Subject: Robot vacuum for hotels and offices

Hello all,

We supply cleaning equipment to hotels and office cleaners. Their staff can't keep up with corridors and large rooms, so we want a cordless robot vacuum that a cleaner carries in, sets down and starts. It finds its own way and reports to the supervisor, even where there is no Wi-Fi. We expect to sell 3,000 a year.

The body must turn on the spot in a 420 mm gap between chair legs (soft bristles may reach further) and pass under furniture 220 mm off the floor. Ready to run, it may weigh 10 kg at most. It is carried in one hand, and people snatch at handles, so the handle must bear 350 N. It has to cross door bars of 8 mm.

It should clean 120 square metres an hour, on carpet and hard floor, with 20 kPa of suction at the top setting. In economy mode it should draw 50 W and run for four hours. Shifts follow each other, so a cleaner must be able to restore a full charge within a minute, without tools. The dirt bin should hold 2 litres, and the exhaust needs a class 11 filter. Hair must come off the brushes without tools.

Guests will be about. The robot must notice a touch at its front or front flanks, and it needs a red emergency stop on top, for a 22 mm panel hole to IEC 60947-5-1. Customers also want a place on the side for an 85 x 55 mm business card.

Our shop moulds plastics and assembles small appliances. Our moulds can have straight slides but no collapsing cores, and assembly is by hand at benches. Motors and electronics we buy in.

Regards,
Product management

# The design

## What the rooms ask

Turning in a 420 mm gap limits the swept circle, not just the width. Four hours at 50 W takes 200 Wh. With 20 kPa, a bin wall of 269 x 76 mm carries 269 × 76 × 0.02 = 410 N. The handle's 350 N is about four times the weight of an 8.6 kg robot (84 N).

## Four choices that fix the layout

| Choice | Taken | What loses, and why |
|---|---|---|
| Outline | Round drum, drive wheels on its diameter | A square that turns in 420 mm is only 420/√2 = 297 mm wide; the drum is 375 mm |
| Charge | Two packs of 12 cells that lift out beside the lidar | A fixed pack keeps the robot idle while it charges. One 24-cell pack takes the lidar's place or puts 1.3 kg of cells on one side |
| Bin | Drawer at the rear | A bin lifted through the top drags its forward-facing air seals sideways; a drawer closes them squarely |
| Drive wheels | Sprung arms | With the front caster on an 8 mm bar, the body rises 8 × 155/283 = 4.4 mm at the axle, and fixed wheels leave the floor |

The brush head lies between the wheels, the bin behind it, and the blower and filter above it. Packs and lidar fill the front of the top, and the handle folds into the rear.

## Keeping the wheels driving

Each 12 W motor drives through three 4:1 stages, 64:1 in all. 5,100/64 = 80 rpm, which on a 72 mm tyre is 0.30 m/s.

- **Level floor:** 0.4 N m rated gives 0.4/0.036 = 11 N a wheel. Thick carpet at a tenth of the weight asks 8 N from both, plus brush drag.
- **Door bar:** with an estimated 30 N on the wheel, the lever is √(36² − 28²) = 22.6 mm, so it needs 0.68 N m. The driver allows 1 N m. Grip must reach tan 39° = 0.8.
- **Bearings:** the whole 84 N on one overhung wheel puts 84 × 27.8/16.8 = 139 N on the outer 686 bearing, well inside its static rating of about 440 N.

The arm drops 21 mm. Its spring pulls about 30 N at 45 mm, so 18 N at the tyre, 74 mm from the pivot. That is less than the wheel load, so the arm rests on its upper stop and the ride height stays fixed. Driving forward, ramps under both ends meet a bar just before the casters do; on 8 mm they lift only 1 mm, and the casters must climb the rest. The arms then leave their stops, but the tyres' forward pull, 27.5 mm below the pivots, adds to the springs' 18 N: at a grip of 0.8 each wheel presses with 18/(1 − 0.8 × 27.5/74) = 26 N. That leaves each caster about (84 − 52)/2 = 16 N. The tail ball needs a push of 16 × 11.2/5.5 = 33 N, plus friction in its cup; the wheels give 52 × 0.8 = 42 N.

## Lifting dirt, and getting hair out

Two rollers, 183 mm long and 40 mm apart, turn against each other: bristles in front, blades behind. A 25 W motor turns them at 10,400/8 = 1,300 rpm. Their rated 0.15 N m takes 0.15 × 136 = 20 W and allows 0.15/0.019 = 7.9 N of drag.

The head floats on a pivot 52 mm ahead of the front roller, and rises 6 mm there and 11 mm at the rear one. A thin silicone bellows follows it, with wire rings that hold two of its three folds open. Air then passes the bin, the filter and a 200 W blower, and leaves by slots in the right side. Four gussets back the bin's front wall.

The guard unclips by hand, and each roller then swings off its square drive. The side brush turns at 150 rpm, and its bristles reach about 68 mm past the shell. Its 0.05 N m covers 0.05/0.096 = 0.5 N of bristle drag. A screw in its hub would ask for a tool at every tangle, so two nubs in the hub snap into a groove on the motor's shaft. Each is 2 mm wide and reaches 0.3 mm past the shaft's flat. With the TPU taken at 25 MPa, pressing both back needs about 2 × 2 × 0.3 × 25 = 30 N; on their 30° slopes, friction included, the pull is about the same, which a hand manages.

## A handle that can be snatched

Two steel brackets take 175 N each. At the studs, 175 × 10.75 mm on a section of 16 x 2.5 mm gives 113 MPa. A 280 mm steel beam under the frame spreads the pull and also carries the computer and modem. Inside, the handle is 134 mm wide between its legs.

## Seeing, touching, stopping

The lidar looks out at 185 mm, above the folded handle at 177.5 mm. Three posts hide about 37° of its circle. A depth sensor in the front and a wall sensor on each side see what lies lower.

The bumper gives 5 mm, and a push from ahead trips both switches after about 1.6 mm. Stopping from 0.3 m/s in 5 mm takes 0.3²/0.01 = 9 m/s², more than the tyres can be trusted to give. The controller therefore slows the robot to 0.1 m/s near whatever the sensors see. Once the switches trip, 3.4 mm are left, and stopping takes 0.1²/0.0068 = 1.5 m/s². Each 10 ms of delay uses 1 mm of them, so the delay is to be measured.

One contact of the stop button cuts motor power in hardware after 0.2 s; the other has the controller brake the wheels meanwhile.

## Power and leads

Two 14.4 V, 8.7 Ah packs in series give 28.8 V and 250 Wh. Computer, modem, sensors and status lamp take 12.3 W, about 13.5 W with the converter's losses, which leaves 36 W for motion and suction in economy mode.

Each unit has its own lead to the main board or the computer, with slack at the arms and brush head. The top's leads have loops, so they plug in with the top held 130 mm up.

## What each piece is made of

At 3,000 a year the shells and gears suit moulds, while flat steel is laser-cut without press tools.

| Pieces | Material | Process and what it asks |
|---|---|---|
| Base, frame, fan tray, hoods, brush housing, roller gear case and cover | PBT-GF30 | Moulded, 0.6° draft; the base's pivots are an eye beside a cradle, so they need no side core |
| Bumper, rim, panels, deck, lid, bin, brush guard; wells and pack halves in V0 grade | PC-ABS | Moulded; straight slides for windows |
| Trims | ABS | Moulded |
| Handle, bin latch, hubs, caster fork | PA6-GF30 | Moulded; handle and fork reamed for pins |
| Lidar cage and cap, light ring, bezel, card holder | PC | Moulded |
| Step and roller gears, reduction wheel, idle plugs, roller caps, pack latches | Acetal | Moulded |
| Output and idler gears, caster wheel | PA6 | Moulded |
| Tyres; roller blades | TPE | Moulded over the hub; extruded |
| Side brush, drive plugs | TPU | Moulded; the brush's nubs give as they strip off the core |
| Wheel cases, covers | Zinc | Die-cast, bearing seats bored |
| Brackets, beam | Galvanised steel | Laser-cut, bent |
| Axles, caster stem | Stainless steel | Turned |
| Motor pinions; reduction pinion | Sintered steel; bronze | Pressed, sintered |
| Roller cores | Aluminium | Extruded, sawn |
| Springs, bellows rings | Spring and stainless steel | Coiled, bent |
| Bellows, seals, mounts, lip, rub strip | Silicone, EPDM, foam | Moulded, die-cut or extruded |
| Overlay, lenses, boards | PET, acrylic, FR4 | Cut; etched |

Motors, blower, lidar, sensors, computer, cells, filter, switches, bearings, pins and screws are bought.

## Building and servicing it

Wheel modules, brush head, bin and top are built aside. The base takes casters, head, wheels, hoods and main board, then the side panels and the bin, which stays partly drawn out until the top is on. The top is plugged in, lowered and screwed on; bumper, rollers, guard and side brush follow. In use, packs, bin, filter, rollers and side brush come out without tools.

## Check against the brief

| Target | Verdict |
|---|---|
| 3,000 a year | Met by the processes chosen; not costed |
| Turns in 420 mm | Met by the body: 379 mm over the rub strip. The side brush's rubber arms sweep 417 mm, so off centre they touch a leg and bend; its bristles reach further |
| Under 220 mm | Met with the smaller bin: 197 mm. The taller one makes it 217 mm; whether the 3 mm left are enough on carpet is to be tested |
| 10 kg | Met by estimate: 8.6 kg, to be weighed with the taller bin |
| Handle 350 N | Brackets reach 113 MPa, but their DX51D has no guaranteed yield strength: they must change to S250GD (250 MPa); moulded handle, frame and its six screws to be tested |
| 8 mm bars | To be tested: the tail ball asks 33 N plus its friction, the grip gives 42 N. If it sticks, lower ramps or bigger casters are needed. At the drive wheels torque suffices, grip is marginal |
| 120 m²/h | To be tested on carpet and hard floor: 0.183 × 0.3 × 3,600 = 198 m²/h before turns and overlap; near obstacles, at 0.1 m/s, it is only 66 m²/h |
| 20 kPa | Blower's rating; to be tested at the rollers |
| 50 W, four hours | 250/50 = 5 h; how rollers, wheels and blower share the 36 W is to be worked out, and the 50 W is to be tested |
| Full charge in a minute | Packs unlatch and lift out by hand; to be timed. It takes a second, charged pair and a charger, which isn't in the model yet |
| 2 litre bin | Missed: about 1.7 litres. The bin must be 20 mm taller, which over its 178 cm² adds 0.36 litres, and frame, packs and top rise with it, which makes the robot 217 mm high. Bumper, side panels, well drains and brush head springs grow as much, and the bin's gussets must be worked out again |
| Class 11 filter | Met by the filter; seals to be tested |
| Hair out without tools | Met: the rollers swing out, and the side brush pulls off by hand at an estimated 30 N; how firmly it has to hold on carpet is to be tested |
| Touch | Switches cover front and flanks; trip force to be tested |
| Stop button | Met: 22.3 mm hole |
| Finds its own way | Lidar and sensors are drawn; the software isn't shown, and is to be tested |
| Reports without Wi-Fi | Met where there is 4G coverage, by the modem |
| Business card | Met: pocket 56 mm wide and 91 mm deep inside |
| Straight slides, hand assembly | Drawn for both; the toolmaker must confirm each undercut, and a trial build the bench work |

Weak spots remain. The bumper senses but doesn't brake, and the lidar's posts leave blind sectors. What the sensors miss is struck at up to 0.3 m/s: unless measured knocks prove harmless, speed or bumper must change. If the inlet is blocked, the bellows' first fold draws in; it needs its own ring or a thicker wall before release. The wheel, roller and side brush motors are brushed, so their life needs a test.

The model that follows still has the smaller bin. Please order no moulds from it yet: the taller bin holds up its release, and alters most of the large mouldings.

design.py (build123d, millimetres) builds the pieces and their assembly, and ends with product, the parts list, where each made piece names the folder of its shop programs. Its other words: bodies: what moves as one, the first standing still; joins: how the copies of a body hold; joints: a tree, each at 0 in the pose drawn; stops: copies that meet at the end of a range; couples: gears, screws, belts and cables; followers: pushed along until they touch; rolls: how it runs on the floor; springs: their two ends; cables: drawn only; order: each copy with the way it comes from, and how far; show: about six seconds of the product at work; along: threaded on before the wire is fixed; bends: pressed aside as the other moves; limbs: a latch, tab or flap that bends as part of its piece; yearly: how many are made in a year; spec: the ratings, loads, sizes and flows of such a product; drives: what moves each axis; tools: tool points with their payload. Part 1 of 4:

FILE: design.py
"""Commercial robot vacuum, 375 across and 197 high, with two swappable packs. The front is -y, its left is +x."""
from functools import cache
from math import acos, atan2, cos, degrees, dist, hypot, pi, radians, sin, tan

from build123d import *


def polar(radius, angle):
    """A point in plan, at an angle from the front toward the left."""
    return radius * sin(radians(angle)), -radius * cos(radians(angle))


def step(point, length, angle):
    return point[0] + length * cos(radians(angle)), point[1] + length * sin(radians(angle))


def both(*points):
    """Each point on the left and on the right."""
    return [(side * x, y) for x, y in points for side in SIDES]


SIDES = (1, -1)  # left, right
FAR = 220  # beyond the drum

# Mouldings and their screws
DRAFT = 0.6
LEAN = tan(radians(DRAFT))
SHUT_OFF = 3.5  # lean of an edge along which the mould's halves shut on each other
SHUT_LEAN = tan(radians(SHUT_OFF))
WALL, COVER, SKIN = 3.5, 3, 2.5
COVE, SMALL_COVE, RIB_ROOT, TIGHT_COVE = 1.5, 1, 0.8, 0.6  # radii of inside corners
BOSS, PILOT, CLEAR, SWITCH_PILOT = 6.6, 2.5, 3.3, 1.9  # for 2.9 mm thread-forming screws, and 2.2 mm at the switches
SLOT_L = 4.3  # screws far apart pass through slots, which take up unlike shrinkage
PIN_HOLE, LEAD_IN = 3.97, 0.4  # reamed to grip a 4 mm pin
POST, POST_BORE = 11.4, 7.2  # hollow posts that take a screw's head
SPIGOT, SPIGOT_H = 5.1, 1.2  # round a screw, to locate what it fastens

# Drum
R_BUMPER, R_REAR, R_CORE, R_DECK = 187.5, 183, 170, 165
Z_RIM, Z_BASE, Z_FLOOR, Z_SKIRT = 17, 20, 23.5, 35
Z_BAND, Z_CEILING, Z_PLATE, Z_POST, Z_LIP, Z_DECK = 139.5, 146.5, 150, 164, 166, 176
Z_UNDER = Z_DECK - COVER
Y_REAR, Y_SEAM, Y_WALL_END = 6, -14, -50
R_TONGUE, X_RETURN, TONGUE = 181.4, 170, 3  # edges of the side panels
PANEL_TABS = (105, 128)  # degrees from the front
FLOOR_RIBS, BAY_RIBS = (-50, -72, -94), ((136, 110), (118, 133))
PLATE_RIBS, LID_RIBS = ((34, 62, 86, 124), (22, 58, 112)), ((92, 120), (20, 52, 84))  # across and along
Z_CHASSIS, CHASSIS_BORE, TOP_LIFT = 125, 10.6, 130
CHASSIS_POSTS = both((86, -131), (100, -23), (148, 84))
DECK_POSTS = both((47, -23), (141, -70), (32, -154.5))
LID_POSTS = both((45, 0), (125, 0), (100, 105)) + [(0, 145)]
RIM_SCREWS = both(polar(176, 100), polar(176, 123))
R_RIM_IN, R_RIM_FLANGE, Z_GROOVE = 171, 158, 170
VENTS, VENT_PITCH, VENT_H, Z_VENT = 5, 5.2, 2.9, 114.5
VENT_SPANS = ((19, 71), (74, 102))
CARD = (16, 77, 42, 136)  # y and z of the pocket for an 85 x 55 business card

# Bumper
Z_BUMPER, Z_SHOULDER, Z_CROWN, R_BUMPER_LIP = 33.5, 163, 177, 172
Y_BUMPER_END, X_BUMPER_END, END_TAPER = -1.5, 184, 8
BUMPER_TRAVEL = 5  # straight back
BUMPER_FLOAT = BUMPER_TRAVEL * cos(radians(45))  # a push on a flank moves it so far along a diagonal
WINDOW_BEVEL, Y_SCREEN = 2, -8  # the screen closes the gap behind the bumper's end
Y_FACET, FACET_Z = -180, (66, 84, 157, 168)
WINDOW = (-33.5, 33.5, 88, 155)
Y_LEDGE = -176
SIDE_WINDOW = {1: (-48, -17, 97, 123), -1: (-46, -14, 77, 121)}
ACCENT_DEEP, ACCENT_X = 1.5, (78, 175)
ACCENT = [(-73.3, 161.6, 2.4), (-160, 160.6), (-160, 158), (-86, 156.8, 1), (-87, 134, 150), (-90.3, 98.2, 7), (-125, 93, 300),
          (-165.3, 84.7), (-166.3, 78.4), (-125, 85.2, 300), (-84.2, 90.4, 14), (-76.7, 131, 150)]
ACCENT_TIP = 2.2  # chamfer behind each tip
ACCENT_GAP, ACCENT_GATE, GATE_ROOM = 0.3, (-80.3, 160.1), (9, 4, 1.5)  # the recess is 0.3 wider over the stub of each trim's gate
STRIP_ANGLE = 80
BUMPER_BOSSES = both(*(polar(180.5, a) for a in (17, 35, 68)))
GUIDES, GUIDE_D, GUIDE_WASHER = both((64, -149), (132, -94)), 6, 15
PEG, PEG_EAR, X_BUFFER, Z_BUFFER = (171.6, 174.6, -26, -21), (175.5, -36), 61, 140  # upper guides and stops of the bumper
LEAF_ANGLE, R_LEAF, Z_LEAF, LEAF_PRELOAD = 27, 158, 30, 7
LEAF_T, LEAF_W, LEAF_R, LEAF_FOOT, LEAF_BLADE, LEAF_TAIL, LEAF_BENDS = 0.4, 12, 2, (-6, 9), 44.5, 7, (68, 42)
SWITCH, SWITCH_HOLES, PLUNGER_OUT, PLUNGER_TRAVEL, PLUNGER_PRESSED = (20, 10, 6.4), both((4.75, 2.2)), 5.2, 4.5, 2
SWITCH_REACH = SWITCH[1] / 2 + PLUNGER_OUT - PLUNGER_PRESSED
SWITCH_ANGLE, Z_SWITCH = 56, 35.3  # the bumper's switches face its flanks
R_SWITCH = R_BUMPER - WALL - 0.1 - PLUNGER_OUT - SWITCH[1] / 2

# Deck
LIDAR, R_CAGE, CAGE_H, CAP_H, Z_LIDAR = (0, -54), 34, 13.5, 6.5, 160
CAGE_ANGLES, R_CAGE_BOSS = (-60, 60, 180), 30.5
LIDAR_EARS = both((23, 0))
R_LAMP, LAMP_W, Z_LAMP, LAMP_LEDS = 25.5, 6, 3.9, 12  # status lamp under the light ring
STOP, R_STOP_WELL, STOP_HOLE, STOP_TRAVEL = (0, -127.5), 32, 22.3, 4  # panel hole to IEC 60947-5-1
KEYPAD, KEYPAD_SIZE, KEY_PITCH, KEY_HOLE, FOIL_T, FOIL_DEEP = (-62, -129.5), (48, 17), 15, 13, 0.2, 0.3
DISPLAY, DISPLAY_SIZE = (69, -128), (39, 15.5)
RECEIVER, RECEIVER_D = (145, -33.5), 16
LENS_T, Z_PANELS, BOARD_T = 1, 168.7, 1.6
KEY_BOARD = [(24, 8.5), (-35, 8.5), (-35, 1.5), (-22, -8), (4, -20.5), (24, -20.5)]  # about the middle key
KEY_SOCKET = (2, -11.5)
KEY_BOARD_HOLES, DISPLAY_HOLES, RECEIVER_HOLE = [(-30.3, 4.3), (19.5, -16)], [(-24.5, 0), (-11, -14.5)], (0, -11)
DECK_CABLE_HOLES, PLUG_WAY = [(-60, -141), (72, -139), (150, -25), (0, -62)], 13  # they pass a four-way plug
Y_HANDLE, Z_HANDLE, HANDLE_T = -7, 171, 13
HANDLE_X, HANDLE_BAR, HANDLE_REACH, HANDLE_R = 93, 26, 81, 66
X_EAR, BRACKET_T, BRACKET_R, BRACKET_W, R_EAR = 71, 2.5, 2.5, 24, 4  # steel hinge brackets
BRACKET_HOLES, BRACKET_FOOT = [(12, -6), (12, 6)], 22
Y_BEAM, BEAM_FLANGE, BEAM_WEB = 9, 28, [(140, 40), (88, 40, 5), (60, 68, 5)]  # steel angle under the hinges
COMPUTER, COMPUTER_SIZE, COMPUTER_EARS = (0, 110), (96, 54, 23), both((53, -20), (53, 20))  # x and z on the beam's web
MODEM, MODEM_SIZE, MODEM_EARS = (-113, 124), (36, 26, 8), both((22, 0))
SCOOP, R_SCOOP, SCOOP_DEEP = (0, 62), 41.5, 10
LATCH_PIVOT, LATCH_ANGLE, Y_BUTTON, R_BUTTON, Y_HOOK = (0, 50, 157), 5, -1, 18, 116

# Packs and their wells
X_WELL, Y_WELL, WELL_W, WELL_L, WELL_STEP = 40, -75, 82, 89, 66.3
Z_PACK, Z_FINGER, X_SPLIT = 68.5, 125, 63
PACK_W, PACK_H, PACK_WALL = 76, 107, 2
PACK_ENDS = {1: (42, 94.5), -1: (21.5, 97.5)}  # length and end height of the outer and the inner half
PACK_SCREWS = [(y, z) for y in (-32.5, 32.5) for z in (5.4, 89.3)]
PACK_LATCH_W, Z_PACK_LATCH, PACK_LATCH_TRAVEL, PACK_SPRING_X = 34, 92, 3.5, (6, 23)
CELL_D, CELL_L, CELL_CORNER = 18.4, 65, (-9, 19.8)  # 18650 cells, four in series by three
GAUGE_LEAD, GAUGE_HOLE = (27, 9), 2.5
X_PLUG, PLUG_EARS, Z_PLUG, BLADES = 15, [(0, -17), (0, 17)], 59, (-7.5, -2.5, 2.5, 7.5)
Z_SUMP, PLINTH, X_DRAIN, DRAIN_D, DRAIN_BORE = 65.5, (19, 52), 27.5, 8, 4.6  # a spill runs past the plug and out through the base

# Gears; their cases are packed with synthetic grease
MODULE, PRESSURE, BACKLASH, SHIFT = 0.8, 20, 0.06, 0.3
PINION, GEAR, ROLLER_TEETH = 12, 48, 24
STAGE = MODULE * (PINION + GEAR) / 2
GEAR_FACE, PINION_FACE, WEB_SUNK, GEAR_PIN, GEAR_PIN_HOLE, GEAR_ROOM = 4.5, 5.5, 1.1, 3, 3.05, 21
MOTOR_D, MOTOR_L, MOTOR_SHAFT, MOTOR_HOLES = 27.7, 38, 2.3, [(0, -8.5), (0, 8.5)]  # 385 size can

# Wheel modules: y and z from the axle, and depth outward from the back of the case
R_WHEEL, R_HUB, WHEEL_W, TREADS, HUB_HOLES = 36, 31, 21, 20, 12
X_CASE, CASE_WALL, CASE_DEEP, WHEEL_AT = 118, 2.2, 18.2, 21.5
SECOND = step((0, 0), STAGE, 165)
FIRST = step(SECOND, STAGE, 195)
WHEEL_MOTOR = step(FIRST, STAGE, 150)
ARM_PIVOT, ARM_DROP, ROD_D, ROD_HOLE, DROP_BOSS = (-74, -8.5), 16, 5, 5.1, 7
ROD_L, X_ROD = 40, X_CASE - 11  # the rod slips in by hand, and lies between a rib of the base and the frame's wall
HORN, R_HORN, STOP_RIB = (-70, 37), 5, (5, 27.5)
CASE_SCREWS = [(24.2, 0), (-17.5, -18.2), (-53, 23)]
AXLE_D, AXLE_BODY, AXLE_STEPS, AXLE_FLATS = 6, 7.6, (1.7, 6.7, 18.5, 38), ((12.7, 3.1), (25.5, 2.2))
HOOD, Z_HOOD, Z_SHELF, X_SHELF, Y_SHELF = (134, 166, -42, 42), 77.5, 66, 114.5, -8
HOOD_SCREWS = [(169, -22), (169, 24), (126, 45)]
X_SPRING, Y_ANCHOR, ANCHOR_D, Z_ANCHOR, X_LIFT_SWITCH = 119.5, 37.5, 6, 78, 98
WALL_SENSOR_ANGLE, R_WALL_SENSOR, Z_WALL_SENSOR, WALL_SENSOR_HOLES = 80.5, 150.5, {1: 100.5, -1: 84}, [(0, -6.5), (0, 6.5)]

# Brush head: y and z from the front roller's axis
HEAD, R_ROLLER, ROLLER_PITCH = (0, 14, 19), 19, 40
HEAD_X, R_CHAMBER, HEAD_RIM = (-106, 86.5), 20.8, -11
HEAD_PIVOT, X_HEAD_ARM, HEAD_RANGE = (-52, 13), 71, (-5.5, 7)
HEAD_LUGS = [(-26.3, -7.5), (66.3, -7.5), (57, 20)]
GUARD_HOOKS, GUARD_CATCHES = (-55, 35), ((-70, 1), (50, -1))  # x of the front hooks; x of each rear catch, and the way to its root
HOOK_W, HOOK_H, CATCH_H, CATCH_ARM, GUARD_BARB, GUARD_PLAY, GUARD_RAMP, SKID_GAP = 11, 13, 2.5, 22, 0.8, 0.1, 9, 1.2
HEAD_SPRINGS = [(-70, 30), (55, 30)]
DUCT, DUCT_SIZE, BELLOWS_L, BELLOWS_LIP = (-10, 42, 40), (70, 18), 35.2, 1.55
REDUCTION = step((0, 0), MODULE * (PINION + ROLLER_TEETH) / 2, 75)
IDLER = step(REDUCTION, STAGE, 25.5)
ROLLER_MOTOR = step(REDUCTION, STAGE, 90)
ROLLER_MOTOR_L = 47  # 395 size can, with the face and shaft of the 385
HEAD_CASE_DEEP, HEAD_CASE_SCREWS = 17, [(20, -8), step(IDLER, 24.2, 45), step(REDUCTION, 24.2, 140)]
X_CORE, CORE_L, CORE_AF, CORE_HEX, DOVETAIL, BLADE_COUNT = -99.5, 183, 21, 10, (3, 5, 3.2), 4
PLUG_FLANGE, SQUARE, SQUARE_ROUND, SQUARE_STEPS, ROLLER_TILT, R_CAP = 1.8, 6.2, 7.9, (-0.5, -8.2, -10.5), 10, 10.3
CUFF_WALL, FOLD_WALL = 1.5, 1.2  # across the bellows; its folds are deep and thin, so that the head floats on its own weight
RING_WIRE, RING_OUT, RING_GAP = 1.6, 6.3, 1

# Side brush, caster and what else stands on the base
SIDE_BRUSH, BRUSH_ANGLE, BRUSH_ARMS = (-114.5, -111), 223, 3
ARM_LINE, TUFT_L, TUFT_DROOP = [(6, 14), (16, 10.9), (26, 10.2), (34, 7.2), (49, 4.6)], 47, 10  # free, the tufts reach 4.5 below the floor
SPEAKER, UNIT_D, UNIT_EAR, Z_UNIT_EARS = (108.5, -105.5), 28, 18, 31
SPEAKER_TURN, SIDE_MOTOR_TURN = 45, 110
UNIT_SCREWS = [step(at, way * UNIT_EAR, turn) for at, turn in ((SPEAKER, SPEAKER_TURN), (SIDE_BRUSH, SIDE_MOTOR_TURN)) for way in SIDES]
CASTER, TRAIL, R_CASTER, CASTER_W, R_CASTER_WELL, Z_THRUST, Z_CASTER_BOSS = (0, -136), 8, 17, 16, 27, 44.5, 57
TAIL, TAIL_BALL, TAIL_CUP, TAIL_EARS = (0, 155), 25, (31, 28), both((21, 0))  # ball caster under the bin
X_RAMP, Z_RAMP, RAMPS = 30, 7, ((-158, -142, -132, -112), (108, 138, 160, 175))
CLIFFS, CLIFF_TURNS, Z_CLIFF, CLIFF_EYE = both((42, -143), (148, -61)), (180, 180, 0, 0), 30, 9  # their screws
CLIFF_EYES = [step(at, CLIFF_EYE, turn + 90) for at, turn in zip(CLIFFS, CLIFF_TURNS)]  # the front pair look down ahead of the caster
BOARD, BOARD_SIZE, BOARD_HOLES = (0, -61, 36), (124, 88), both((56.5, -38.5), (56.5, 38.5))
SOCKETS = {"battery": (-9, -38), "stop": (-19, -29), "keys": (-27, -39), "display": (27, -39), "fan": (-21, 37.5), "computer": (8, 38.5), "roller": (26, 38.5), "speaker": (57.5, -28), "side brush": (-57.5, -28),
           "bumper": (37, -39), "front cliff": (46, -39), "rear cliff": (57.5, -19), "wheel": (44, 1), "pack": (33, -10), "wall": (38, 39), "lift": (47, 39)}  # the last seven on both sides
CAMERA, CAMERA_HOLES, CAMERA_BOSSES, Z_CAMERA_BOSS = (0, -143.5, 112), (-10, 10), both((20, -150.5)), 138

X_BIN, Y_BIN, Z_BIN, Z_BIN_SEAM, Z_BIN_TOP = 134.5, 91.5, 35.5, 112, 145.8
Y_BAY, X_BAY, Z_BAY, BIN_RAILS, BIN_TRAVEL = 86.5, 135.2, 87, (30, 65, 100), 150
SEAM_FOAM, Z_COVER = 1.5, Z_BIN_SEAM + 1
COVER_AXIS, X_KNUCKLE, R_KNUCKLE, COVER_PIN, COVER_OPEN = (86.5, Z_BIN_SEAM + 0.5), 123.5, 3.3, 3, 103
Z_GRIP, Z_CATCH, CATCH_W, CATCH_ANGLE = 84, 92, 14, 5  # finger bar, and the cover's catch on it
FILTER, FILTER_NOSE, FILTER_FLANGE, FILTER_AT, PLEAT = (168, 24, 15), 48, (176, 32, 1.3), (24, 129), 3.2  # 0.11 m2 of medium
GUSSETS, Y_BAFFLE = (-100, -55, 35, 85), 131
TRAY = [(115, 14, 5), (115, 88, 3.5), (-68, 88, 3.5), (-68, 76, 2), (-160, 76, 5), (-160, 14, 5)]
EXHAUST, EXHAUST_LAND, R_SNOUT, EXHAUST_FOAM = (20, 69, 112.5, 137), 5, 176.7, 4  # the tray's snout, sealed to the vent panel
Z_TRAY, Z_TRAY_RIM, EAR_D, TRAY_EARS = 87.3, 145.4, 11.6, [(119.5, 24), (119.5, 72), (-120, 80.5), (-150, 9.5)]
FAN, FAN_D, FAN_L, FAN_MOUNTS, MOUNT_T, FAN_LEAD = (-66, 45, 118), 48, 62, (-76, -118), 4, (-97, 27)
FAN_PLUG_WAY = (19, 11)  # between the two mounts, where neither suction nor exhaust reaches
X_FAN_RIB, GRILLE_BAR, GRILLE_PITCH, Z_GRILLE = FAN[0] + 1.5, (2.4, 3.2), 8, FAN[2] + 16  # bars across the fan's inlet
LINTEL_RIB, FILTER_FOAM = (160, 2.2, 4.5), 4  # the frame's rib behind the tray's inlet, and the gasket before it


# ---- Sketches and features that the pieces share
def rect(x0, x1, y0, y1, r=0):
    with BuildSketch() as s:
        with Locations(((x0 + x1) / 2, (y0 + y1) / 2)):
            RectangleRounded(abs(x1 - x0), abs(y1 - y0), r) if r else Rectangle(abs(x1 - x0), abs(y1 - y0))
    return s.sketch


def tile(w, h, r=0, at=(0, 0)):
    return rect(at[0] - w / 2, at[0] + w / 2, at[1] - h / 2, at[1] + h / 2, r)


def discs(d, points=((0, 0),), bore=0):
    with BuildSketch() as s:
        with Locations(*points):
            Circle(d / 2)
            if bore:
                Circle(bore / 2, mode=Mode.SUBTRACT)
    return s.sketch


def slot(length, width, at=(0, 0), angle=0):
    with BuildSketch() as s:
        with Locations(at):
            SlotOverall(length, width, rotation=angle)
    return s.sketch


def poly(points):
    """A polygon; a third number rounds its corner."""
    corners = [p[:2] for p in points]
    area = sum(a[0] * b[1] - a[1] * b[0] for a, b in zip(corners, corners[1:] + corners[:1]))
    with BuildSketch() as s:
        Polygon(*(corners if area > 0 else corners[::-1]), align=None)
        for x, y, r in (p for p in points if len(p) > 2):
            fillet(s.vertices().sort_by_distance((x, y, 0))[0], r)
    return s.sketch


def hull(*circles):
    """The outline of a belt round circles (x, y, r), listed anticlockwise."""
    ways = [degrees(atan2(b[1] - a[1], b[0] - a[0]) - acos((a[2] - b[2]) / dist(a[:2], b[:2]))) for a, b in zip(circles, circles[1:] + circles[:1])]
    with BuildSketch() as s:
        with BuildLine():
            for k, (c, after) in enumerate(zip(circles, circles[1:] + circles[:1])):
                CenterArc(c[:2], c[2], ways[k - 1], (ways[k] - ways[k - 1]) % 360)
                Line(step(c, c[2], ways[k]), step(after, after[2], ways[k]))
        make_face()
    return s.sketch


def grown(sketch, by):
    with BuildSketch() as s:
        add(sketch)
        if by:
            offset(amount=by)
    return s.sketch


def dee(d, flat):
    """A round with a flat on its +x side."""
    return discs(d) & rect(-d, flat, -d, d)


def paired(*sketches):
    """Sketches on the left, and their mirror images on the right."""
    with BuildSketch() as s:
        add(sketches)
        mirror(about=Plane.YZ)
    return s.sketch


def behind(y):
    return rect(-FAR, FAR, y, FAR)


def moved(points, by):
    return [(x + by[0], y + by[1]) for x, y in points]


def prism(sketch, z0, z1, lean=DRAFT, on=Plane.XY):
    """A sketch drawn at z0 and extruded to z1; its sides lean in toward z1."""
    plane, solids = on.offset(z0), []
    way = plane.z_dir * (1 if z1 > z0 else -1)
    for face in sketch.faces():
        solid = Solid.extrude(plane * face, way * abs(z1 - z0))
        sides = [f for f in solid.faces() if abs(f.normal_at().dot(way)) < 0.5]
        solids.append(solid.draft(sides, Plane(plane.origin, z_dir=way), lean) if lean else solid)
    return Part(solids)


def pad(sketch, z0, z1, lean=DRAFT, on=Plane.XY):
    add(prism(sketch, z0, z1, lean, on))


def pocket(sketch, z0, z1, lean=DRAFT, on=Plane.XY):
    add(prism(sketch, z0, z1, lean, on), mode=Mode.SUBTRACT)


def holes(d, points, z0, z1, on=Plane.XY):
    pocket(discs(d, points), z0, z1, 0, on)


def pilots(points, mouth, floor, on=Plane.XY):
    pocket(discs(PILOT, points), mouth, floor, on=on)


def bosses(points, root, top, d=BOSS, pilot=PILOT, deep=None):
    """Screw bosses, cored from their free end."""
    pad(discs(d, points), root, top)
    pocket(discs(pilot, points), top, root if deep is None else top + (deep if root > top else -deep))


def posts(points, under, root, top, d=POST, bore=POST_BORE):
    """Hollow posts on a floor: a screw goes up each, and bears under its cap."""
    pad(discs(d, points), root, top)
    add([prism(discs(bore, points), under, top - SKIN), prism(discs(CLEAR, points), top, top - SKIN, 0)], mode=Mode.SUBTRACT)


def screw_slots(points, y):
    """Slots that point at a place on the centre line."""
    return Sketch([slot(SLOT_L, CLEAR, at, degrees(atan2(at[1] - y, at[0]))).face() for at in points])


def inside_corners(piece):
    """The edges along which two faces of a piece meet in a sharp inside corner."""
    normals = {}
    for face in piece.faces():
        for edge in face.edges():
            normals.setdefault(edge, []).append(face.normal_at(edge @ 0.5))
    return ShapeList(edge for edge, (a, *b) in normals.items() if b and a.get_angle(b[0]) > 40 and a.cross(b[0]).dot(edge % 0.5) < 0)


def at_height(edges, *heights):
    return ShapeList(edge for edge in edges if any(all(abs((edge @ t).Z - z) < 0.01 for t in (0, 0.5, 1)) for z in heights))


def coved(room, z, r):
    """A hollow whose corners are rounded along its floor, at the height z."""
    with BuildPart() as p:
        add(room)
        fillet(at_height(p.edges(), z), r)
    return p.part


def spigots(points, face, way, on=Plane.XY):
    pad(discs(SPIGOT, points), face, face + way * SPIGOT_H, 8, on)


def spigot_seats(points, face, way):
    pocket(discs(SPIGOT + 0.15, points), face, face + way * (SPIGOT_H + 0.1), 8)


def pin_hole(d, at, mouth, end):
    """A reamed hole along x, with a lead-in."""
    holes(d, [at], mouth, end, ALONG_X)
    pocket(discs(d + 2 * LEAD_IN, [at]), mouth, mouth + (LEAD_IN + 0.2) * (1 if end > mouth else -1), 45, ALONG_X)


def turned(profile):
    """A profile of (radius, z), revolved about z."""
    with BuildPart() as p:
        revolve(Plane.XZ * (poly(profile) if isinstance(profile, list) else profile), Axis.Z)
    return p.part


def mirrored(piece, about):
    with BuildPart() as p:
        add(piece)
        mirror(about=about, mode=Mode.REPLACE)
    return p.part


ALONG_X, ALONG_Y = Plane.YZ, Plane.XZ  # sketches in (y, z) with depth x, and in (x, z) with depth -y


@cache
def teeth(count, shift):
    """Involute teeth, the first on +x."""
    angle, pitch = radians(PRESSURE), MODULE * count / 2
    base, tip, root = pitch * cos(angle), pitch + MODULE * (1 + shift), pitch - MODULE * (1.25 - shift)
    involute = lambda a: tan(a) - a
    half = lambda r: degrees((pi / 2 + 2 * shift * tan(angle) - BACKLASH / MODULE) / count + involute(angle) - involute(acos(base / max(r, base))))
    start = base if base - root > 0.2 else root
    at = lambda r, way, turn=0: step((0, 0), r, turn + way * half(r))
    with BuildLine() as tooth:
        for way in (-1, 1):
            ThreePointArc(at(start, way), at((start + tip) / 2, way), at(tip, way))
            if start > root:
                Line(at(root, way), at(start, way))
        Line(at(tip, -1), at(tip, 1))
        Line(at(root, 1), at(root, -1, 360 / count))
    with BuildSketch() as s:
        make_face([edge.rotate(Axis.Z, 360 * k / count) for k in range(count) for edge in tooth.edges()])
    return s.sketch


def bent(points, t, r):
    """The section of a strip whose underside runs through the points and bends to the left."""
    ways = [degrees(atan2(b[1] - a[1], b[0] - a[0])) for a, b in zip(points, points[1:])]
    corners = list(zip(points[1:-1], ways, ways[1:]))
    inner = [(*step(p, t / cos(radians(b - a) / 2), (a + b) / 2 + 90), r) for p, a, b in corners]
    return poly([points[0], *((*p, r + t) for p, _, _ in corners), points[-1], step(points[-1], t, ways[-1] + 90), *inner[::-1], step(points[0], t, ways[0] + 90)])


# ---- Base and inner frame
ARM_AXIS = (ARM_PIVOT[0], R_WHEEL + ARM_PIVOT[1])
HEAD_AXIS = (HEAD[1] + HEAD_PIVOT[0], HEAD[2] + HEAD_PIVOT[1])
DUCT_AT = (DUCT[0], HEAD[2] + DUCT[2])
X_COVER = X_CASE + CASE_DEEP + 2
# Each pivot lug is an eye beside a cradle, so that it needs no side core: face, way, half length, axis, bore
LUGS = [(side * x, side * way, long, axis, bore) for side in SIDES for x, way, long, axis, bore in (
    (X_CASE - 0.5, -1, 3.5, ARM_AXIS, ROD_D + 0.2), (X_COVER + 0.5, 1, 3.5, ARM_AXIS, ROD_D + 0.2),
    (X_HEAD_ARM - 1.9, -1, 3, HEAD_AXIS, 4.3), (X_HEAD_ARM + 1.9, 1, 3, HEAD_AXIS, 4.3))]
CAGE_BOSSES = [polar(R_CAGE_BOSS, a) for a in CAGE_ANGLES]
TAIL_SCREWS, DRAINS = moved(TAIL_EARS, TAIL), both((X_WELL + X_DRAIN, Y_WELL))


def dropped(at):
    """Where a point of a wheel arm stands, in y and z, when the robot is lifted."""
    y, z = at[0] - ARM_PIVOT[0], at[1] - ARM_PIVOT[1]
    return step(ARM_AXIS, hypot(y, z), degrees(atan2(z, y)) - ARM_DROP)


LIFT_SWITCH = (X_LIFT_SWITCH, dropped(WHEEL_MOTOR)[0] + MOTOR_D / 2 + SWITCH_REACH, dropped(WHEEL_MOTOR)[1] - SWITCH[2] / 2)  # the motor's can presses it
SWITCHES = [Rot(0, 0, side * SWITCH_ANGLE) * Pos(0, -R_SWITCH, Z_SWITCH) for side in SIDES] + [Pos(side * LIFT_SWITCH[0], *LIFT_SWITCH[1:]) for side in SIDES]
SWITCH_BOSSES = [([tuple((place * Pos(at)).position)[:2] for at in SWITCH_HOLES], place.position.Z) for place in SWITCHES]


def lug_rooms(opens):
    """The lugs' eyes, which open downward (-1), or their cradles, which open upward (1). The two meet on a leaning face."""
    rooms = []
    for x, way, long, (y, z), bore in LUGS:
        r, lean = bore / 2, SHUT_LEAN
        ends = (-0.1, long) if opens < 0 else (long + bore * lean, 2 * long + 0.2)
        section = prism(hull((y, z, r), (y, z + 20 * opens, r + 20 * lean)), x - way * 3, x + way * 3 * long, 0, ALONG_X)
        side = poly([(x + way * (end + out * rise * lean), z + opens * (rise - r)) for end, out, rise in ((ends[0], -1, -1), (ends[1], 1, -1), (ends[1], 1, 20), (ends[0], -1, 20))])
        rooms.append((section & prism(side, -FAR, FAR, 0, ALONG_Y)).solid())
    return Part(rooms)


def panel_tabs(reach):
    """Ribs that back the side panels."""
    return Sketch([(Rot(0, 0, side * a - 90) * rect(175, reach, -1, 1)).face() for a in PANEL_TABS for side in SIDES])


def bay_walls():
    """The walls round the bin's bay."""
    return (rect(-X_BAY - 3.3, X_BAY + 3.3, Y_BAY, FAR, 9.3) - rect(-X_BAY, X_BAY, Y_BAY + 3.3, FAR, 6)) & discs(2 * (R_REAR - WALL - 0.2))


def rear_band():
    """The rear wall in plan, with its returns beside the bumper."""
    return (discs(2 * R_REAR) & behind(Y_REAR)) - (discs(2 * (R_REAR - WALL)) & behind(Y_REAR + WALL)) - rect(-X_RETURN, X_RETURN, 0, Y_REAR + WALL)


def panel_rebate():
    return (discs(2 * R_TONGUE + 0.4, bore=2 * (R_REAR - WALL - 0.2)) & behind(Y_REAR + WALL)) - rect(-X_BAY, X_BAY, 0, FAR)


def tab_roots():
    return panel_tabs(R_TONGUE) + (discs(2 * R_TONGUE, bore=352) & paired(rect(X_BAY, X_BAY + 3.3, 0, FAR)))


def make_base():
    with BuildPart() as p:
        ears = [discs(UNIT_D + 2, [SIDE_BRUSH]), discs(BOSS + 2, UNIT_SCREWS[2:]), *(Rot(0, 0, side * SWITCH_ANGLE) * tile(18, 12, 2, (0, 4 - R_SWITCH)) for side in SIDES)]
        pad((discs(2 * R_REAR) & behind(Y_REAR)) + (discs(356) & behind(Y_WALL_END + 2)) + discs(2 * R_CORE) + ears, Z_BASE, Z_FLOOR, 0)
        # Openings for the wheel arms, brush head, side brush, cliff sensors, speaker and drains
        arms = paired(rect(X_CASE - 0.5, X_COVER + 0.5, -82, 0) + rect(X_CASE - 0.5, 163, -39, 39))
        cliffs = [tile(12.4, 6.4, 1, at) for at in CLIFF_EYES]
        grille = discs(3, [SPEAKER] + [step(SPEAKER, r, a) for r, n in ((5, 6), (10, 12)) for a in range(0, 360, 360 // n)])
        pocket(arms + [rect(-111, 111, -14, Y_BAY), paired(rect(66, 92, -19, 0, 2)), discs(9, [SIDE_BRUSH]), discs(DRAIN_D + 1, DRAINS), discs(CLEAR, both(*HOOD_SCREWS)), grille, *cliffs], Z_BASE, Z_FLOOR, 0)
        spigot_seats(both(*HOOD_SCREWS), Z_FLOOR, -1)
        # Skirt, the bin's bay and ribs
        stop = HEAD_AXIS[1] - 5 / cos(radians(HEAD_RANGE[0])) + 18 * tan(radians(HEAD_RANGE[0]))  # lower stop of the brush head
        rails = paired(*(rect(x - 1.1, x + 1.1, Y_BAY + 2, FAR) for x in BIN_RAILS)) & discs(2 * R_TONGUE)
        ribs = paired(tile(2.2, 92, at=(36, -66))) + [tile(120, 2.2, at=(0, y)) for y in FLOOR_RIBS]
        bay_ribs = Sketch([tile(2 * x, 2.2, at=(0, y)).face() for x, y in BAY_RIBS])
        add([prism(rear_band(), Z_FLOOR, Z_SKIRT), prism(bay_walls(), Z_FLOOR, Z_BAY), prism(panel_tabs(R_REAR - WALL - 0.2), Z_FLOOR, Z_SKIRT + 5)])
        add([prism(tab_roots(), Z_FLOOR, Z_SKIRT - TONGUE), prism(rails, Z_FLOOR, Z_BIN), prism(ribs, Z_FLOOR, Z_FLOOR + 7)])
        w, h = DUCT_SIZE[0] / 2 + 3.5, DUCT_SIZE[1] / 2 + 3.5
        bellows = poly([(DUCT[0] - w, DUCT_AT[1] - h, 8), (DUCT[0] + w, DUCT_AT[1] - h, 8), (DUCT[0] + w + 1, Z_BAY + 1), (DUCT[0] - w - 1, Z_BAY + 1)])
        seams = discs(1.2, both((X_BAY, (R_REAR ** 2 - X_BAY ** 2) ** 0.5)))
        add([prism(panel_rebate(), Z_SKIRT, Z_SKIRT - TONGUE, 0), prism(seams, Z_BASE, Z_SKIRT, 0), prism(bellows, -Y_BAY + 1, -Y_BAY - 5, 0, ALONG_Y)], mode=Mode.SUBTRACT)
        roots = at_height(inside_corners(p.part), Z_FLOOR)  # of the ribs, and between the bin's rails
        fillet([e for e in roots if abs(e.center().X) < BIN_RAILS[-1]], RIB_ROOT)
        add([prism(bay_ribs, Z_FLOOR, Z_FLOOR + 7), prism(paired(rect(111, 114, -30, Y_BAY + 2)), Z_FLOOR, 60), prism(paired(tile(10, 2.5, at=(X_HEAD_ARM, HEAD_AXIS[0] + 16.75))), Z_FLOOR, stop, 0)])
        posts(CHASSIS_POSTS, Z_BASE, Z_FLOOR, Z_CHASSIS, CHASSIS_BORE + 4.6, CHASSIS_BORE)
        pad(discs(12.6, CHASSIS_POSTS), Z_CHASSIS, Z_CHASSIS + 3)  # funnels that find the frame's bosses
        pocket(discs(9.4, CHASSIS_POSTS), Z_CHASSIS + 3, Z_CHASSIS, 24)
        # Pivot lugs
        add([prism(rect(x, x + 2 * way * long, y - bore / 2 - 3, y + bore / 2 + 3), Z_FLOOR, z + bore / 2 + SKIN) for x, way, long, (y, z), bore in LUGS])
        for opens in (1, -1):
            add(lug_rooms(opens), mode=Mode.SUBTRACT)
        pad(paired(rect(X_ROD - 3, X_ROD - 0.1, ARM_AXIS[0] - 4, ARM_AXIS[0] + 4)), Z_FLOOR, ARM_AXIS[1] + 2)  # the arm rods stop here
        y, z = dropped(FIRST)  # pads on which the wheel arms hang
        pad(paired(rect(X_CASE - 6, X_CASE - 0.5, y - 4, y + 4)), Z_FLOOR, z - DROP_BOSS / 2, 0)
        # Wells and ramps for the two casters
        add([prism(discs(2 * (R_CASTER_WELL + SKIN), [CASTER]), Z_FLOOR, Z_THRUST + SKIN), prism(discs(11, [CASTER]), Z_THRUST + SKIN, Z_CASTER_BOSS),
             prism(discs(TAIL_CUP[0] + 2 * SKIN + 0.6, [TAIL]) + discs(BOSS, TAIL_SCREWS), Z_FLOOR, TAIL_CUP[1] + 0.5 + SKIN)])
        add([prism(discs(2 * R_CASTER_WELL, [CASTER]), Z_BASE, Z_THRUST), prism(discs(6.25, [CASTER]), Z_CASTER_BOSS, Z_THRUST, 0),
             prism(discs(TAIL_CUP[0] + 0.6, [TAIL]) + discs(PILOT, TAIL_SCREWS), Z_BASE, TAIL_CUP[1] + 0.5)], mode=Mode.SUBTRACT)
        fillet([e for e in inside_corners(p.part) if e.is_closed and e.radius > BOSS], SMALL_COVE)  # round the posts and the wells
        ramps = Sketch([poly([(a, Z_BASE), (b, Z_RAMP, 6), (c, Z_RAMP, 6), (d, Z_BASE)]).face() for a, b, c, d in RAMPS])
        add(prism(ramps, -FAR, FAR, 0, ALONG_X) & prism(paired(tile(3, 2 * FAR, at=(X_RAMP, 0))), Z_BASE, 0))
        # Bosses: where, top, diameter, pilot, depth
        seats = [(moved(BOARD_HOLES, BOARD), BOARD[2], BOSS, PILOT, 12), (CLIFFS, Z_CLIFF, BOSS, PILOT, 8.3), (both(polar(R_LEAF, LEAF_ANGLE)), Z_LEAF, 7, PILOT, 10),
                 *((at, top, 5, SWITCH_PILOT, 11) for at, top in SWITCH_BOSSES), (UNIT_SCREWS, Z_UNIT_EARS, BOSS, PILOT, 8.5), (GUIDES, Z_FLOOR + 4, BOSS, PILOT, 11)]
        add([prism(discs(d, at), Z_FLOOR, top) for at, top, d, _, _ in seats] + [prism(discs(GUIDE_D, GUIDES), Z_BASE, Z_RIM, 0)])
        add([prism(discs(pilot, at), top, top - deep) for at, top, _, pilot, deep in seats], mode=Mode.SUBTRACT)
    return p.part


def well_plan(by=0):
    """A pack's well, from the middle of its inner wall."""
    w = WELL_W / 2
    return grown(poly([(0, -w, 5), (70, -w, 6), (WELL_L, -19, 6), (WELL_L, 19, 6), (70, w, 6), (0, w, 5)]), by)


def well_at(side):
    return Pos(side * X_WELL, Y_WELL) * Rot(0, 0, 90 - 90 * side)


def wells(by):
    return Sketch([(well_at(side) * well_plan(by)).face() for side in SIDES])


R_FRAME = R_CORE - (Z_PLATE - Z_FLOOR) * LEAN


def frame_notches():
    """Ways through the front wall for the bumper's springs and switches and the side brush's motor, and the wall's ends."""
    flank = poly([polar(r, a) for r, a in ((150, 37), (FAR, 37), (FAR, SWITCH_ANGLE + 4.4), (150, SWITCH_ANGLE + 4.4))])
    return Part([*prism(paired(rect(40, 88, -FAR, -135), flank), 64, Z_FLOOR - 1, -SHUT_OFF).solids(), prism(behind(Y_WALL_END), Z_CEILING, Z_FLOOR - 1, -SHUT_OFF).solid()])


def frame_window():
    return prism(rect(-27, 27, 89, 140, 4), 160, FAR, 0, ALONG_Y)


def make_frame():
    with BuildPart() as p:
        pad(discs(2 * R_CORE), Z_FLOOR, Z_PLATE)
        pocket(discs(2 * (R_CORE - WALL)), Z_FLOOR, Z_CEILING)
        add(frame_notches(), mode=Mode.SUBTRACT)
        add(frame_window(), mode=Mode.SUBTRACT)
        (x, y), flank = PEG_EAR, PEG[0] + PEG[2] + 1.4  # each ear ends at 45 degrees, against a peg of the bumper
        ears = paired(poly([(160, y), (x, y, 1.5), (x, flank - x), (160, flank - 160)]))
        pad((discs(2 * R_REAR) & behind(Y_REAR)) + ears + (discs(2 * R_FRAME + 2) & behind(PEG[2])), Z_CEILING, Z_PLATE, 0)
        beside = behind(0) - rect(-X_BAY, X_BAY, -FAR, FAR)
        pad(rear_band() & beside, Z_CEILING, Z_BAND)
        pad(bay_walls() - rect(TRAY[2][0] - 3, TRAY[1][0] + 1, 0, FAR), Z_CEILING, Z_BAY + 0.3)
        pocket(paired(rect(TRAY[1][0] - 1, X_KNUCKLE + 7, Y_BAY - 1, Y_BAY + 4.5)), Z_BAY, Z_COVER + 9)  # room for the bin's hinges
        snout = rect(-FAR, 0, *EXHAUST[:2])
        pad(panel_tabs(R_REAR - WALL - 0.2) - snout, Z_CEILING, Z_BAND - 5)
        pad(tab_roots() - snout, Z_CEILING, Z_BAND + TONGUE)
        pocket(panel_rebate(), Z_BAND, Z_BAND + TONGUE, 0)
        pocket(wells(2.2), Z_PLATE, Z_CEILING, 0)
        grid = paired(*(rect(PLATE_RIBS[1][0] - 1.1, FAR, y - 1.1, y + 1.1) for y in PLATE_RIBS[0]), *(rect(x - 1.1, x + 1.1, 18, FAR) for x in PLATE_RIBS[1]))
        pad(grid & discs(2 * R_RIM_FLANGE - 4), Z_PLATE, Z_PLATE + 10)
        posts(DECK_POSTS + LID_POSTS + moved(CAGE_BOSSES, LIDAR), Z_CEILING, Z_PLATE, Z_POST)
        for points in (DECK_POSTS, LID_POSTS):  # the middle pair of holes locates each cover
            pocket(screw_slots(points[2:], points[0][1]), Z_POST - SKIN, Z_POST, -DRAFT)
        pad(discs(2 * R_STOP_WELL + 4.4, [STOP], 2 * R_STOP_WELL - 0.4), Z_PLATE, Z_UNDER - 0.2)
        holes(STOP_HOLE, [STOP], Z_PLATE, Z_CEILING)
        bosses(moved(LIDAR_EARS, LIDAR), Z_PLATE, Z_LIDAR)
        bosses(moved(KEY_BOARD_HOLES, KEYPAD) + moved(DISPLAY_HOLES, DISPLAY) + moved([RECEIVER_HOLE], RECEIVER), Z_PLATE, Z_PANELS)
        bosses(CHASSIS_POSTS, Z_CEILING, Z_CHASSIS, 7, deep=20)
        bosses(CAMERA_BOSSES, Z_CEILING, Z_CAMERA_BOSS)
        pad(discs(BOSS, TRAY_EARS), Z_PLATE, Z_PLATE + 6)
        holes(PILOT, TRAY_EARS, Z_CEILING, Z_PLATE + 4.5)
        pocket(screw_slots(RIM_SCREWS, RIM_SCREWS[0][1]), Z_CEILING, Z_PLATE, -DRAFT)
        holes(4.5, both(*moved(BRACKET_HOLES, (X_EAR, Y_HANDLE))), Z_PLATE, Z_CEILING)
        holes(PLUG_WAY, DECK_CABLE_HOLES, Z_PLATE, Z_CEILING)
        # The rib backs the lintel of the fan tray's inlet against the filter's gasket and the vacuum; a chamfer leads the tray in
        length, thick, deep = LINTEL_RIB
        y, z = TRAY[1][1] - SKIN - 0.1, Z_CEILING - deep
        pad(tile(length, thick, at=(FILTER_AT[0], y - thick / 2)), Z_CEILING, z)
        pocket(poly([(y - 0.8, z), (y, z), (y, z + 1.5)]), FILTER_AT[0] - length / 2, FILTER_AT[0] + length / 2, 0, ALONG_X)
        # Bin latch: cradles, spring seat, rest and the hook's way
        y, z = LATCH_PIVOT[1:]
        for at in both((9, y)):
            pad(tile(3, 10, at=at), Z_PLATE, z + 4.7)
        pocket(hull((y, z, 2.15), (y, z + 10, 2.4)), -12, 12, 0, ALONG_X)
        bosses([(0, Y_BUTTON)], Z_PLATE, Z_PLATE + 4, 7.4, 4)
        pad(tile(8, 2, at=(0, Y_HOOK - 12)), Z_PLATE, z - 1.5)
        pocket(rect(-8.5, 8.5, Y_HOOK - 1.5, Y_HOOK + 8, 1), Z_PLATE, Z_CEILING, 0)
    return p.part


# ---- Bumper
def bumper_radius(z):
    return R_BUMPER - (z - Z_BUMPER) * LEAN


def bumper_ends(inset, z0, z1, past=0):
    """What the bumper's ends and their tapers keep."""
    x, y = X_BUMPER_END - inset - (z0 - Z_BUMPER) * LEAN, Y_BUMPER_END - (z0 - Z_BUMPER) * LEAN + past
    flare = tan(radians(END_TAPER))
    return prism(poly([*both((x - past * flare, y)), *both((x + FAR * flare, y - FAR))[::-1]]), z0, z1)


@cache
def bumper_body(inset=0, past=0):
    """The bumper as a solid, or what lies within it by an inset."""
    top, z0 = bumper_radius(Z_SHOULDER) - inset, Z_BUMPER - inset
    crown = (top - 5.8 + 0.6 * inset, Z_CROWN - inset)
    with BuildSketch() as section:
        with BuildLine():
            lip = [(R_BUMPER_LIP - 2, Z_CROWN - 0.67 * inset)] if inset else []
            Polyline((top, Z_SHOULDER), (bumper_radius(z0) - inset, z0), (0, z0), (0, Z_CROWN - 0.67 * inset), *lip, crown)
            RadiusArc(crown, (top, Z_SHOULDER), 21 - inset)
        make_face()
    with BuildPart() as p:
        add(Rot(0, 0, 90) * turned(section.sketch))
        add(bumper_ends(inset, z0 - 1, Z_CROWN + 1, past), mode=Mode.INTERSECT)
        out, y = -R_BUMPER - 0.5 + inset, Y_FACET + inset  # the flat round the front window
        pocket(poly([(out, FACET_Z[0]), (y, FACET_Z[1], 20), (y, FACET_Z[2], 8), (out, FACET_Z[3] + 1), (-FAR, FACET_Z[3] + 1), (-FAR, FACET_Z[0])]), -80, 80, 0, ALONG_X)
    return p.part


def bumper_skin(depth0, depth1):
    """A layer of the bumper's cone, between two depths."""
    return Rot(0, 0, 90) * turned([(bumper_radius(z) - d, z) for z, d in ((70, depth0), (Z_SHOULDER, depth0), (Z_SHOULDER, depth1), (70, depth1))])


def side_window(side):
    return prism(rect(*SIDE_WINDOW[side], 6), side * 174, side * FAR, 0, ALONG_X)


def window_bevel(side):
    """The chamfer round a side window."""
    y0, y1, z0, z1 = SIDE_WINDOW[side]
    r, out = bumper_radius((z0 + z1) / 2), WINDOW_BEVEL + 1
    angle = degrees(acos(-(y0 + y1) / 2 / r))
    mouth = grown(tile((y1 - y0) / sin(radians(angle)), z1 - z0, 6, (0, (z0 + z1) / 2)), out)
    return Rot(0, 0, side * angle) * prism(mouth, r + 1, r - out, 45, ALONG_Y)


def front_window():
    return prism(rect(*WINDOW, 7), -Y_LEDGE, FAR, -1, ALONG_Y) + prism(grown(rect(*WINDOW, 7), -3), -Y_LEDGE - 3, -Y_LEDGE, 0, ALONG_Y)


def accent_body(side, outline):
    return prism(outline, side * ACCENT_X[0], side * ACCENT_X[1], on=ALONG_X)


def boss_room():
    """The bumper's bosses end under a roof that falls toward the rear."""
    return prism(rect(-FAR, FAR, 0, Z_BUMPER + 11.5), FAR, -FAR, on=ALONG_Y)

def make_bumper():
    with BuildPart() as p:
        add(bumper_body())
        add(bumper_body(WALL, 3), mode=Mode.SUBTRACT)
        holes(2 * R_BUMPER_LIP, [(0, 0)], Z_CROWN - 5, Z_CROWN + 1)
        pad(grown(rect(*WINDOW, 7), 2), -Y_FACET - 2, -Y_LEDGE - 1.6, 2, ALONG_Y)
        add(front_window(), mode=Mode.SUBTRACT)
        for side in SIDES:
            add(side_window(side), mode=Mode.SUBTRACT)
            add(window_bevel(side), mode=Mode.SUBTRACT)
            for outline in (grown(poly(ACCENT), ACCENT_GAP), tile(*GATE_ROOM, at=ACCENT_GATE)):
                add(accent_body(side, outline) & bumper_skin(-1, ACCENT_DEEP), mode=Mode.SUBTRACT)
            x0, x1, y0, y1 = PEG  # the peg's shoulder lies on the frame's ear, and its slanted face runs along the ear's edge
            pad(rect(side * (x0 - 0.3), side * (x1 + 0.3), PEG_EAR[1], y1 + 0.3), Z_CROWN - 1.5, Z_PLATE + 0.2)
            pad(poly([(side * x, y) for x, y in ((x0, y0 + 2), (x0 + 2, y0), (x1, y0), (x1, y1), (x0, y1))]), Z_PLATE + 0.2, Z_CEILING - 1)
            # A rib ties the peg to the wall; another meets the frame at the end of the travel
            tie = prism(tile(20, 2.4, at=(side * (x1 + 9), (y0 + y1) / 2)), Z_CROWN - 1.5, Z_PLATE + 1)
            end = ((R_FRAME + (Z_PLATE - Z_BUFFER) * LEAN) ** 2 - X_BUFFER ** 2) ** 0.5 + BUMPER_TRAVEL + 0.1
            buffer = prism(rect(side * X_BUFFER, side * (X_BUFFER + 2.2), Z_BUFFER, Z_CROWN), end + 14, end, on=ALONG_Y)
            add([tie & bumper_body(1), buffer & bumper_body(1)])
        for x, y in BUMPER_BOSSES:  # bosses for the lower rim, tied to the wall
            tie = (x * 1.023, y * 1.023, 1.4)
            add(prism(hull((x, y, BOSS / 2), tie), Z_BUMPER, Z_BUMPER + 12, -DRAFT) & boss_room())
        holes(PILOT, BUMPER_BOSSES, Z_BUMPER, Z_BUMPER + 8.2)
    return p.part


def make_accent(side=1, blunt=True):
    with BuildPart() as p:
        add(bumper_skin(0.05, ACCENT_DEEP))
        add(accent_body(side, poly(ACCENT)), mode=Mode.INTERSECT)
        if blunt:
            tips = p.faces().sort_by(Axis.Y)[:2]
            chamfer([tip.edges().sort_by_distance((0, 0, tip.center().Z))[0] for tip in tips], ACCENT_TIP)
    return p.part


def make_right_accent():
    return make_accent(-1)


def make_lower_rim():
    with BuildPart() as p:
        z = Z_RIM + SKIN
        pad(discs(2 * bumper_radius(Z_RIM)), Z_RIM, Z_BUMPER - 0.3)
        add(bumper_ends(0, Z_RIM - 1, Z_BUMPER), mode=Mode.INTERSECT)
        add(prism(discs(2 * (R_BUMPER - WALL) + 0.3), Z_BUMPER, z) & prism(poly([*both((X_BUMPER_END - WALL - 1, 6)), *both((X_BUMPER_END + 27, -FAR + 6))[::-1]]), Z_BUMPER, z), mode=Mode.SUBTRACT)
        fillet(at_height(inside_corners(p.part), z), SMALL_COVE)
        tabs = Sketch([slot(32, 18, (x, y - 8), 90).face() for x, y in GUIDES])
        pocket(discs(332) + (discs(352) & behind(-58)) - tabs + discs(29, [SIDE_BRUSH]), Z_RIM, z, 0)
        across = BUMPER_FLOAT + GUIDE_D + 0.1
        for x, y in GUIDES:  # square windows that stand on a corner: their sides turn a push from the side rearward, and centre the bumper
            pocket(Pos(x, y - BUMPER_TRAVEL / 2) * Rot(0, 0, 45) * tile(across, across, GUIDE_D / 2), Z_RIM, z, 0)
        posts(BUMPER_BOSSES, Z_RIM, z, Z_BUMPER, 10.6, 6.6)
    return p.part


def make_rub_strip():
    with BuildPart() as p:
        z0, z1 = Z_RIM + 0.3, Z_BUMPER - 3
        section = poly([(bumper_radius(z0), z0), (R_BUMPER + 2.2, z0, 0.8), (R_BUMPER + 2.1, z1, 1.2), (bumper_radius(z1), z1)])
        revolve(Rot(0, 0, -90 - STRIP_ANGLE) * (Plane.XZ * section), Axis.Z, 2 * STRIP_ANGLE)
    return p.part


def funnel(inset):
    """The bezel's funnel, or its hollow."""
    mouth, throat = rect(-21 - inset, 21 + inset, -28.5 - inset, 13.5 + inset, 1 + inset), rect(-7.5 - inset, 7.5 + inset, -23.5 - inset, 4 + inset, 1 + inset)
    with BuildPart() as p:
        loft([Plane.XY.offset(2 - inset) * mouth, Plane.XY.offset(-13) * throat], ruled=True)
    return p.part


def make_bezel():
    with BuildPart() as p:
        pad(tile(WINDOW[1] - WINDOW[0] - 0.5, WINDOW[3] - WINDOW[2] - 0.5, 6.8), 0, 2, 0)
        add(funnel(1.6))
        fillet(inside_corners(p.part), TIGHT_COVE)
        add(funnel(0), mode=Mode.SUBTRACT)
    return p.part


LEAF_KNEE = step((LEAF_FOOT[1], 0), LEAF_BLADE, LEAF_BENDS[0])
LEAF_LINE = [(LEAF_FOOT[0], 0), (LEAF_FOOT[1], 0), LEAF_KNEE, step(LEAF_KNEE, LEAF_TAIL, sum(LEAF_BENDS))]


def make_leaf_spring():
    with BuildPart() as p:
        extrude(ALONG_Y * bent(LEAF_LINE, LEAF_T, LEAF_R), LEAF_W / 2, both=True)
        holes(CLEAR, [(0, 0)], 0, LEAF_T)
    return p.part


# ---- Rear panels, rim, deck and lid
def make_side_panel(side=1):
    with BuildPart() as p:
        z0, z1, inner = Z_SKIRT + 0.2, Z_BAND - 0.2, R_REAR - WALL
        add(Rot(0, 0, -90) * turned([(inner, z0 - TONGUE + 0.1), (R_TONGUE, z0 - TONGUE + 0.13), (R_TONGUE, z0), (R_REAR, z0 + 0.04), (R_REAR, z1 - 0.04), (R_TONGUE, z1), (R_TONGUE, z1 + TONGUE - 1.3), (R_TONGUE - 0.8, z1 + TONGUE - 0.12), (inner, z1 + TONGUE - 0.1)]))
        keep = prism(rect(Y_REAR + WALL + 0.3, FAR, 0, FAR), side * (X_BAY + 0.2), side * FAR, 0, ALONG_X)
        add(keep, mode=Mode.INTERSECT)
        flange = prism(rect(Y_REAR - 0.15, Y_REAR + 6, z0 - 0.1, z1 + 0.1), side * X_RETURN, side * R_REAR, DRAFT, ALONG_X) & prism(discs(2 * R_REAR), z0 - 1, z1 + 1, 0)
        hollow = prism(rect(Y_REAR + SKIN - 0.15, FAR, 0, FAR), side * (X_RETURN - 1), side * R_REAR, DRAFT, ALONG_X) & prism(discs(2 * inner), 0, FAR, 0)
        add(flange - hollow)
        pad(rect(Y_SCREEN, Y_REAR + 1, z0 + 0.2, z1 - 0.2), side * X_RETURN, side * (X_RETURN + SKIN), on=ALONG_X)
        if side < 0:  # exhaust
            pocket(Sketch([slot(y1 - y0, VENT_H, ((y0 + y1) / 2, Z_VENT + k * VENT_PITCH)).face() for y0, y1 in VENT_SPANS for k in range(VENTS)]), -R_REAR - 1, -140, on=ALONG_X)
    return p.part


def make_vent_panel():
    return make_side_panel(-1)


def make_card_holder():
    with BuildPart() as p:
        pad(discs(2 * R_REAR + 5, bore=2 * R_REAR), CARD[2] - 1, CARD[3] + 1, 0)
        add(prism(rect(*CARD, 3), 150, FAR, 0, ALONG_X), mode=Mode.INTERSECT)
        add(prism(rect(CARD[0] + 2.5, CARD[1] - 2.5, CARD[2] + 2.5, FAR, 1), 150, FAR, 0, ALONG_X) & prism(discs(2 * R_REAR + 2), 0, FAR, 0), mode=Mode.SUBTRACT)
    return p.part


def rim_body(inset):
    """The rear rim as a solid disc, or what lies within it by an inset."""
    r, top = R_REAR - inset, Z_DECK - 0.3 - inset
    return Rot(0, 0, -90) * turned([(0, Z_PLATE - inset), (r + inset * LEAN, Z_PLATE - inset), (r - 0.15, 165, 20 - inset), (r - 4 + 0.3 * inset, top, 3.5 - inset), (R_RIM_IN + inset + 0.2, top, 0.8),
                                    (R_RIM_IN + inset, Z_GROOVE - inset), (0, Z_GROOVE - inset)])


def rim_opening():
    return prism(discs(2 * R_RIM_FLANGE), Z_GROOVE + 1, Z_PLATE - SKIN, SHUT_OFF)


def make_rear_rim():
    with BuildPart() as p:
        add(rim_body(0) & prism(behind(Y_REAR), Z_PLATE, Z_DECK))
        add(rim_body(SKIN) & prism(behind(Y_REAR + SKIN), Z_PLATE - SKIN, Z_DECK), mode=Mode.SUBTRACT)
        add(rim_opening(), mode=Mode.SUBTRACT)
        add(Part([prism(hull((x, y, 3.4), (x * 1.028, y * 1.028, 1.2)), Z_DECK, Z_PLATE, 0.5).solid() for x, y in RIM_SCREWS]) & rim_body(1))
        pilots(RIM_SCREWS, Z_PLATE, Z_PLATE + 21)
    return p.part


def make_deck():
    with BuildPart() as p:
        plan = discs(2 * R_DECK) - behind(Y_SEAM - 0.2)
        pad(plan, Z_UNDER, Z_DECK, 0)
        pocket(wells(0) + discs(2 * R_CAGE + 0.6, [LIDAR]) + discs(2 * R_STOP_WELL, [STOP]), Z_UNDER, Z_DECK, 0)
        fillet(p.edges().group_by(Axis.Z)[-1].filter_by(lambda e: e.center().Y < Y_SEAM - 1), 0.8)
        pad((plan - discs(2 * R_DECK - 4.6)) + (wells(2.4) - wells(0)), Z_UNDER, Z_LIP)
        bosses(DECK_POSTS, Z_UNDER, Z_POST)
        pocket(slot(KEYPAD_SIZE[0] + 0.6, KEYPAD_SIZE[1] + 0.6, KEYPAD), Z_DECK, Z_DECK - FOIL_DEEP, 0)
        holes(KEY_HOLE, [(KEYPAD[0] + k * KEY_PITCH, KEYPAD[1]) for k in (-1, 0, 1)], Z_UNDER, Z_DECK)
        pocket(tile(DISPLAY_SIZE[0] + 0.4, DISPLAY_SIZE[1] + 0.4, 2.2, DISPLAY) + discs(RECEIVER_D + 0.4, [RECEIVER]), Z_DECK, Z_DECK - LENS_T, 0)
        pocket(tile(DISPLAY_SIZE[0] - 6, DISPLAY_SIZE[1] - 5, 1, DISPLAY) + discs(RECEIVER_D - 6, [RECEIVER]), Z_UNDER, Z_DECK, 0)
    return p.part


def handle_plan(by=0, start=-HANDLE_T / 2):
    """The handle's bow from its pivot, widened on both sides."""
    def bow(x, y, r):
        return poly([(-x, start), (x, start), (x, y, r), (-x, y, r)])
    return bow(HANDLE_X + by, HANDLE_REACH + by, HANDLE_R + by) - bow(*(v - HANDLE_BAR - by for v in (HANDLE_X, HANDLE_REACH, HANDLE_R)))


def button_plan(by=0, front=Y_SEAM + 1.2):
    """The bin button, about the middle of its round end."""
    return discs(2 * (R_BUTTON + by)) - behind(0).mirror(Plane.XZ) + rect(-R_BUTTON - by, R_BUTTON + by, front - Y_BUTTON - by, 0)


def lid_trough(by):
    """The handle's trough, widened."""
    return prism(Pos(0, Y_HANDLE) * handle_plan(0.6 + by, -20), Z_DECK, Z_HANDLE - HANDLE_T / 2 - by)


def lid_scoop(by):
    """The finger scoop behind it, widened."""
    with BuildPart() as p:
        with Locations((*SCOOP, Z_DECK - SCOOP_DEEP + R_SCOOP)):
            Sphere(R_SCOOP + by, rotation=(0, 90, 0))
        add(prism(behind(SCOOP[1]), Z_PLATE, Z_DECK, 0), mode=Mode.INTERSECT)
    return p.part


def under_lid():
    """What hangs under the lid ends on a face that leans back from the seam."""
    return prism(behind(Y_SEAM + 0.2), Z_UNDER, Z_PLATE, SHUT_OFF)
